We build mains filter boards for drives, chargers and inverters, and we need a common mode choke with two equal windings to sit between the filter capacitors. The board layout is frozen, so the choke has to fit the holes and the space already there.

1. Volume: 200,000 a year. Price aim: 1.50 euros each, delivered and tested.
2. Duty: 250 V AC, 50 or 60 Hz, 15 A continuous in each line. The board fuses it at 15 A or less.
3. Inductance: at least 0.35 mH in each winding, measured at 10 kHz and 25 °C.
4. Heat loss: no more than 2 W for both windings together at 15 A, with the copper at 125 °C.
5. Insulation between the two lines: at least 3 mm through air and along surfaces, and 2,500 V AC for 60 seconds.
6. Surroundings: air from -40 to +85 °C inside a closed, dry cabinet, without a fan. No part of the choke may pass 125 °C.
7. Board: 1.6 mm thick, with four plated holes of 2.4 mm on a rectangle of 18 x 14 mm. The two supply holes are 14 mm apart on one side and the two load holes face them, 18 mm away. Each line runs straight across the 18 mm. At least 1 mm of pin must show below the board for soldering.
8. Space: 25 mm along the 18 mm direction, 37 mm along the 14 mm direction, centred on the holes, and 42 mm above the board.
9. Mass: no more than 60 g. The solder joints are its only fixing.
10. Shock: 10 g in any direction once soldered, with nothing working loose.

---

**What the current asks of the core**

As a sine wave, fifteen amps has a crest of 21.2 A. If both lines drove flux the same way round a high-permeability core, it would saturate at once. So the windings are of opposite hand: the go and return currents cancel round the loop, while noise common to both lines adds and meets the full inductance.

What doesn't cancel is leakage flux. It runs the same way along both windings and returns through the air, and it decides how much core each winding needs. The other loads are at most 2 W of heat, mains voltage between the lines, and a shock of 0.06 kg x 98 m/s² = 5.9 N on a part standing on four pins.

**One closed loop, standing up**

A core in two halves would take ready-wound bobbins and be quick to assemble. But two joints of only 0.01 mm act like 7,000 x 0.02 = 140 mm of extra ferrite on a path of 90 mm. The inductance would fall from 0.54 to about 0.21 mH, so the core is one closed piece and the wire is pulled through its window.

A ring with the same 7 mm wall, holding the same wire and the same gap between windings, comes to about 39 mm across, over the 37 mm allowed. A thinner, deeper ring would fit. I prefer a loop with two straight legs, because every turn then repeats the same bends at one pitch.

Laid flat, the wound loop would cover 36.4 x 32.8 mm, and the board gives only 25 mm one way. Standing, it needs 22 x 33 mm and 38 mm of height.

**Eleven passes through the window**

The core is MnZn ferrite of permeability 7,000 ±25%. Its path is about 90 mm long with a mean section of 46 mm². Eleven passes give 4π x 10⁻⁷ x 7,000 x 121 x 46 x 10⁻⁶ / 0.090 = 0.54 mH, and 0.41 mH at the lowest permeability. Ten passes would give just under 0.35 mH there.

Each leg is 7 x 7.5 mm with 1.5 mm edge radii, or 50.6 mm². I estimate the leakage flux at 4.0 x 10⁻⁷ Wb per amp, so the crest gives 0.17 T. The grade must therefore hold at least 0.27 T at 125 °C. The leakage flux is nearly nil in the middle of the yokes, so these can be thinner, at 5 mm.

**Wire that is also the pin**

Copper of 2.0 mm, 2.1 mm over its enamel, has 3.14 mm² of section. Each winding takes 0.43 m, so it has 2.35 milliohm cold and 3.3 hot, and the pair loses 2 x 15² x 0.0033 = 1.5 W. Wire of 1.6 mm would lose 2.3 W.

The wire is stiff and fits the 2.4 mm board holes, so its own ends become the pins. The price aim settles this: separate terminals would add four pieces and four joints to every choke. The pins stand 3 mm below the base and show 1.4 mm under the board.

One layer keeps the winding's capacitance low, and its 2.2 mm pitch leaves almost 0.1 mm between turns. Each turn is two half rounds of 5.25 mm centre-line radius joined by 1.9 mm flats, and it grips the leg's four coated edges. The tightest bend is 5 mm, where the enamel stretches 1.05 / 5 = 21%. The bottom end drops to the supply side. The top end arches out of the window and runs down to the load side.

**Keeping the lines apart**

The coils stand 3.8 mm apart in the window. Air alone would leave only 0.8 mm for turns that stray, so a 3.2 mm glass-epoxy (FR4) divider goes between them. The shortest way round it is over the tongue's top end, where the nearest wire lies 1.35 mm to the side and 1.3 mm below the corner. That is 2 x (1.87 - 1.05) + 3.2 = 4.8 mm, or about 4 mm with the divider dropped to the end of its play and both coils hard against the window's top. If the top turns also bulge against the divider on both sides, 3.4 mm is left. A 2.4 mm divider would leave about 2.6 mm there, a miss.

The divider is a T on its side. Its shoulders stop on the core's face, and its foot stands 1 mm deep in a slot in the base, so it can't slide back out. Ferrite conducts a little, so the core has a 0.2 mm epoxy coat, and everything that bears on it is set off by that much.

**Holding a tall part on a small base**

The base is 22 x 33 x 1.6 mm FR4. Its four 2.3 mm holes set the pin pattern. The core stands on a flat strip of only about 10.3 x 4.5 mm, so it needs tying down.

Potting everything in a cup would do it, but the fill would be some 18 cm³, or 27 g at 1.5 g/cm³, and the choke would weigh about 78 g. Four mounds of filled non-sag epoxy, one round each lead, join lead, base, core and divider at about 53 g in all.

**Making 200,000 a year**

- The core is pressed along the window's axis, sintered, tumbled and coated. That asks for one outline without undercuts, and rounded edges that spare coat and enamel. Firing scatters sizes by 1%, so no ready-made piece fits it closely: the divider's tongue has 0.6 mm of play.
- The windings are hook-wound on the core. The window must hold both coils and the divider. Coated and fired 1% small, it is still 0.7 mm higher than the 24.6 mm of passes.
- Base and divider are routed from flat laminate of stock thickness, without moulding tools. Inside corners are rounded for the cutter.
- The epoxy is dispensed in place, so each mound must be open to the nozzle.

Wire, laminate, epoxy and varnish are bought as stock. There are no catalogue components.

**Order of assembly**

1. Wind the near leg, then the far leg in the opposite hand.
2. Bend, crop and point the leads in a jig that seats the core's foot; strip and tin the ends.
3. Slide the divider through the window from the front until its shoulders seat.
4. Bring the base up from below, over the four leads and the divider's foot.
5. Dispense the four mounds and cure them in a squaring fixture.
6. Dip the choke in varnish with the pins masked, then test it.

**Check against the brief**

1. Price: not costed. One-piece wire and pins, flat routed laminate and four small mounds serve it, but quotes for material, winding, testing and delivery must show whether they reach 1.50 euros.
2. Duty of 15 A: met by estimate for a sine wave, at 0.17 T against 0.27 T hot; missed at 125 °C for loads whose crest passes about 34 A. The leakage flux is to be tested.
3. Inductance: met by calculation, 0.41 mH at the lowest permeability.
4. Loss: met, 1.5 W.
5. Insulation: distance met by calculation, at 4.8 mm as designed, and 3.4 mm with the play in height against it and the top turns bulged against the divider on both sides, or about 3.2 mm if the window is also fired 1% large. The distance is to be checked on wound samples. The 2,500 V is to be tested.
6. Temperature: to be tested. I estimate a rise of 30 K, so 115 °C in 85 °C air. At -40 °C the core's coat and the epoxy bonds are to be tested for cracks.
7. Board: met. Pins on 18 x 14 mm, 1.4 mm showing.
8. Space: met, 22 x 33 x 38 mm above the board.
9. Mass: met, about 53 g.
10. Shock: 5.9 N at 20 mm height, over pins on 18 x 14 mm, puts about 5.5 N on a pin in the worst direction, or 1.8 MPa, and soft copper yields only above some 30 MPa. The pins meet it, and so does the solder, with 5.5 N on 10 mm² or 0.55 MPa in shear against 10 MPa or more; the epoxy bonds are to be tested.

Weak spots, of which I accept only the second and the last:

- At 125 °C the legs saturate from a crest of about 34 A, and drives and chargers can draw higher peaks. Before release the buyer must name their highest crest and the leakage flux must be measured. If the legs can't carry that crest hot, they must get more section, whose cost in space, mass and copper loss must be checked against the brief.
- Only 0.85 mm of laminate is left between the holes and the base's edge.
- The ferrite's permeability and hot saturation must be confirmed with its supplier before any cores are ordered. If either falls short, the grade must change.
- The bonded choke can't be repaired, only replaced whole.

The model doesn't yet have any added leg section.

design.py (build123d, millimetres) builds the pieces and their assembly, and ends with product, the parts list, where each made piece names the folder of its shop programs. Its other words: joins: how the copies of a body hold; order: each copy with the way it comes from, and how far; part_of: the larger machine; in_place: wound, tied or threaded where it sits; yearly: how many are made in a year; spec: the ratings, loads, sizes and flows of such a product; tools: tool points with their payload.

FILE: design.py
"""Upright common mode choke, 250 V, 15 A, 2 x 0.5 mH. X runs through the core's window, Y across its legs."""
from functools import cache
from math import asin, degrees

from build123d import *


VOLTS, AMPS, HERTZ, MILLIHENRY = 250, 15, 50, 0.5
COPPER, WIRE = 2.0, 2.1  # bare, and over its grade 2 enamel

# Board face: four through-hole pins on 18 x 14, for plated holes of 2.4 to IPC-2222
PIN_X, PIN_Y, PIN_LENGTH, PIN_TIP = 9, 7, 3, 0.3
BASE_X, BASE_Y, BASE_T, BASE_R = 22, 33, 1.6, 2
BASE_HOLE = WIRE + 0.2
DECK = PIN_LENGTH + BASE_T

# The bare ferrite; all that bears on it stands off by the epoxy coat
CORE_W, CORE_H, CORE_D = 25.3, 36, 7.5
CORE_R, CORE_EDGE, COAT = 7.5, 1.5, 0.2
WINDOW_W, WINDOW_H, WINDOW_R = 11.3, 26, 2.5  # coated and fired 1% small, it is 0.7 higher than the winding
CORE_Z, CORE_FACE = DECK + COAT + CORE_H / 2, CORE_D / 2 + COAT
LEG_Y = (CORE_W + WINDOW_W) / 4
# At the crest of 15 A the leakage flux drives 0.17 T through each leg, so the grade must hold its flux when hot
FERRITE = {"permeability": 7000, "percent": 25, "least_curie_c": 180, "least_tesla_at_125_c": 0.27}

# A turn is two tilted half rounds with level flats between them, and grips the leg's four edges; sizes on the wire's centre line
TURNS, PITCH, TURN_R, TURN_FLAT = 10, 2.2, 5.25, 1.9
PASSES = TURNS + 1  # both leads leave from inside the window, so the wire links the core once more than it goes round
TILT = degrees(asin(PITCH / 4 / TURN_R))
TOP_RUN, TOP_KNEE, TOP_RADII = 8, 26.5, [6, 12]  # top lead: way out of the window, height of its knee, bends
FOOT_RUN, FOOT_KNEE, FOOT_RADII = 2.5, 10, [5, 5]  # bottom lead

DIVIDER_T, DIVIDER_PROUD, DIVIDER_R = 3.2, 3, 0.5
DIVIDER_TOP = 17.3  # above the middle of the core
TONGUE_PLAY, TONGUE_R = 0.6, 1.2  # play in the coated window, which strays 1% in firing
TONGUE_H = WINDOW_H - 2 * COAT - TONGUE_PLAY
HEAD_X = CORE_FACE + DIVIDER_PROUD / 2
SLOT_ENTRY, SLOT_PLAY, SLOT_R = 1, 0.6, 0.5  # the head's foot stands in a slot of the base

# Epoxy beads, as level ellipses from the middle of the base's top: height, x, y, half length in x, half length in y
# Each crown settles level beside the divider
FRONT_MOUND = [(0, 6.7, 6.4, 4.1, 4.5), (1.5, 6.5, 6.4, 4.3, 4.9), (3.3, 6, 6, 4, 5), (5, 5.2, 5.6, 3.2, 4.4), (6.2, 4.8, 4.8, 1.8, 2.8), (6.5, 4.8, 4, 0.6, 1)]
FRONT_FOLD = [(2, 8, 5.8, 2, 2.8), (2.8, 7.7, 5.8, 2.9, 3.9), (4, 7.1, 5.5, 3.5, 4.7), (5.3, 6.3, 4.6, 3.2, 4.4), (6.6, 5.7, 3.2, 2.1, 2.9), (7.2, 5.5, 2.4, 1, 1.4)]  # lies on the mound
FRONT_PEAK = [(3.5, 8.2, 6.8, 2.2, 2.6), (5.2, 8.3, 7, 1.8, 2.1), (6.4, 8.2, 7.2, 1.2, 1.4), (7.3, 8.1, 7.6, 0.3, 0.3)]  # climbs the lead
REAR_MOUND = [(0, -7.1, 6.8, 3.7, 4), (1.5, -7, 6.7, 3.9, 4.3), (3.5, -6.8, 6, 3.8, 4.3), (5.5, -6.3, 4.9, 3.4, 4.2), (7.5, -5.5, 3.7, 2.2, 3.1), (8.2, -5.2, 3, 1, 1.4)]

BASE_AT = Pos(Z=PIN_LENGTH)
CORE_AT = Pos(Z=CORE_Z)
DIVIDER_AT = CORE_AT * Rot(X=90) * Pos(Z=-DIVIDER_T / 2)
NEAR_AT, FAR_AT = Pos(0, -LEG_Y, CORE_Z), Pos(0, LEG_Y, CORE_Z)
EPOXY_AT = Pos(Z=DECK)


def make_base():
    with BuildPart() as base:
        with BuildSketch():
            RectangleRounded(BASE_X, BASE_Y, BASE_R)
            with Locations((HEAD_X, 0)):
                RectangleRounded(DIVIDER_PROUD + SLOT_PLAY, DIVIDER_T + SLOT_PLAY, SLOT_R, mode=Mode.SUBTRACT)
        extrude(amount=BASE_T)
        with GridLocations(2 * PIN_X, 2 * PIN_Y, 2, 2):
            Hole(BASE_HOLE / 2)
    return base.part


def make_core(coat=0):
    """One closed ferrite loop, pressed along X; the round edges spare coat and enamel."""
    with BuildPart() as core:
        with BuildSketch(Plane.YZ):
            RectangleRounded(CORE_W + 2 * coat, CORE_H + 2 * coat, CORE_R + coat)
            RectangleRounded(WINDOW_W - 2 * coat, WINDOW_H - 2 * coat, WINDOW_R - coat, mode=Mode.SUBTRACT)
        extrude(amount=CORE_D / 2 + coat, both=True)
        fillet(core.faces().filter_by(Plane.YZ).edges(), CORE_EDGE + coat)
    return core.part


def make_divider():
    """A T: the tongue parts the windings in the window, the head's shoulders stop on the core, and the base locks its foot."""
    with BuildPart() as divider:
        with BuildSketch() as outline:
            Rectangle(2 * (CORE_FACE + DIVIDER_PROUD), TONGUE_H)
            with Locations((HEAD_X, DIVIDER_TOP)):
                Rectangle(DIVIDER_PROUD, DIVIDER_TOP + CORE_Z - DECK + SLOT_ENTRY, align=(Align.CENTER, Align.MAX))
            fillet([v for v in outline.vertices() if abs(v.Y) < WINDOW_H / 2], TONGUE_R)
            fillet([v for v in outline.vertices() if v.X > HEAD_X or v.Y < -CORE_H / 2], DIVIDER_R)
        extrude(amount=DIVIDER_T)
    return divider.part


def wire_path():
    """From the rear pin into the window, right-handed up the leg, out of the window and down to the front pin."""
    def half_round(k, start=0, sweep=180):
        place = Pos(Z=(k - TURNS) * PITCH / 2) * Rot(Z=180 * (k + 1)) * Rot(Y=TILT)
        return place * CenterArc((0, TURN_FLAT / 2), TURN_R, start, sweep).edge()

    def lead(way, end, heading, run, knee, radii):
        pin = Vector(way * PIN_X, PIN_Y - LEG_Y, -CORE_Z)
        return FilletPolyline(*[end, end + heading * way * run, pin + (0, 0, knee), pin][::way], radius=radii[::way]).edges()

    arcs = [half_round(0, 90, 90), *map(half_round, range(1, 2 * TURNS)), half_round(2 * TURNS, 0, 90)]
    coil = [edge for a, b in zip(arcs, arcs[1:]) for edge in (a, Edge.make_line(a @ 1, b @ 0))] + arcs[-1:]
    foot = lead(-1, coil[0] @ 0, coil[0] % 0, FOOT_RUN, FOOT_KNEE, FOOT_RADII)
    top = lead(1, coil[-1] @ 1, coil[-1] % 1, TOP_RUN, TOP_KNEE, TOP_RADII)
    return Wire([*foot, *coil, *top])


@cache
def make_far_winding():
    """One enamelled wire in one layer, whose pointed and tinned ends are the pins."""
    path = wire_path()
    with BuildPart() as winding:
        with BuildSketch(Plane(path @ 0, z_dir=path % 0)):
            Circle(WIRE / 2)
        sweep(path=path)
        chamfer(winding.faces().filter_by(Plane.XY).edges(), PIN_TIP)
    return winding.part


def make_near_winding():
    """Left-handed, so that the fluxes of the go and return currents cancel."""
    return mirror(make_far_winding(), Plane.XZ)


def epoxy(*heaps):
    """Heaps of non-sag epoxy round one lead, less all that is bedded in them."""
    bedded = [EPOXY_AT.inverse() * piece for piece in (CORE_AT * make_core(COAT), DIVIDER_AT * make_divider(), FAR_AT * make_far_winding())]
    with BuildPart() as mound:
        for heap in heaps:
            for z, x, y, half_x, half_y in heap:
                with BuildSketch(Plane.XY.offset(z)), Locations((x, y)):
                    Ellipse(half_x, half_y)
            loft()
        for piece in bedded:
            add(piece, mode=Mode.SUBTRACT)
    return mound.part


@cache
def make_front_far_epoxy():
    return epoxy(FRONT_MOUND, FRONT_FOLD, FRONT_PEAK)


@cache
def make_rear_far_epoxy():
    return epoxy(REAR_MOUND)


def make_front_near_epoxy():
    return mirror(make_front_far_epoxy(), Plane.XZ)


def make_rear_near_epoxy():
    return mirror(make_rear_far_epoxy(), Plane.XZ)


if __name__ == "__main__":
    assembly = Compound(children=[
        BASE_AT * make_base(),  # Base-1
        CORE_AT * make_core(),  # Core-1
        DIVIDER_AT * make_divider(),  # Divider-1
        NEAR_AT * make_near_winding(),  # Near winding-1
        FAR_AT * make_far_winding(),  # Far winding-1
        EPOXY_AT * make_front_near_epoxy(),  # Front near epoxy-1
        EPOXY_AT * make_front_far_epoxy(),  # Front far epoxy-1
        EPOXY_AT * make_rear_near_epoxy(),  # Rear near epoxy-1
        EPOXY_AT * make_rear_far_epoxy(),  # Rear far epoxy-1
    ])

product = {
    "name": "Common mode choke",
    "yearly": 200000,
    "pieces": {
        "Base": {"folder": "base", "material": "FR4", "finish": "#c4b454 plastic"},
        "Divider": {"folder": "divider", "material": "FR4", "finish": "#c4b454 plastic"},
        "Core": {"folder": "core", "material": "ceramic ferrite MnZn", "finish": "#0c52a8 epoxy"},
        # Winding wire with red-brown enamel, under clear varnish; the pins are stripped to the copper and tinned
        "Near winding": {"folder": "near_winding", "material": "copper ETP", "finish": "#86261a varnish"},
        "Far winding": {"folder": "far_winding", "material": "copper ETP", "finish": "#86261a varnish"},
        # A filled non-sag epoxy adhesive of class B
        "Front near epoxy": {"folder": "front_near_epoxy", "material": "cast epoxy", "finish": "black plastic"},
        "Front far epoxy": {"folder": "front_far_epoxy", "material": "cast epoxy", "finish": "black plastic"},
        "Rear near epoxy": {"folder": "rear_near_epoxy", "material": "cast epoxy", "finish": "black plastic"},
        "Rear far epoxy": {"folder": "rear_far_epoxy", "material": "cast epoxy", "finish": "black plastic"},
    },
    "joins": [
        *[[f"{face} {side.lower()} epoxy-1", held, "glue"]
          for face in ("Front", "Rear") for side in ("Near", "Far") for held in ("Base-1", "Core-1", "Divider-1", f"{side} winding-1")],
        # Varnish, where each turn lies on the leg's edges; the whole choke is dipped last, its pins masked
        ["Near winding-1", "Core-1", "glue"],
        ["Far winding-1", "Core-1", "glue"],
    ],
    "order": [
        {"put": ["Core-1"]},
        # Hook-wound; the leads are bent, cropped and pointed in a jig that seats the core's foot, then stripped and tinned
        {"put": ["Near winding-1"], "in_place": "wound"},
        {"put": ["Far winding-1"], "in_place": "wound"},
        {"put": ["Divider-1"], "from": [1, 0, 0], "travel": 20},
        {"put": ["Base-1"], "from": [0, 0, -1], "travel": 8},
        # Dispensed as free beads and cured in a squaring fixture
        {"put": ["Front near epoxy-1", "Front far epoxy-1"], "in_place": "poured"},
        {"put": ["Rear near epoxy-1", "Rear far epoxy-1"], "in_place": "poured"},
    ],
    "part_of": "mains filter board",  # which carries it by four solder joints, fuses it at 15 A or less and guards it against touch
    "spec": {
        "volts": VOLTS, "amps": AMPS, "hz": HERTZ, "watts_lost": 1.5, "cooling": "AN", "ip": 0,
        "turns": PASSES, "millihenry": MILLIHENRY, "millihenry_percent": [-30, 50],  # each winding, at 10 kHz and 25 C
        "celsius": [-40, 125],  # with its own rise of about 30 K
        "size": [BASE_X, BASE_Y, DECK + CORE_H + 2 * COAT], "grams": 53,
        "mates": [["Base-1", f"PCB through-hole pins {2 * PIN_X:g} x {2 * PIN_Y:g}"]],
        "swap": {"pull": [0, 0, 1], "grip": "Core-1", "live": False, "tools": True},  # once unsoldered
    },
}
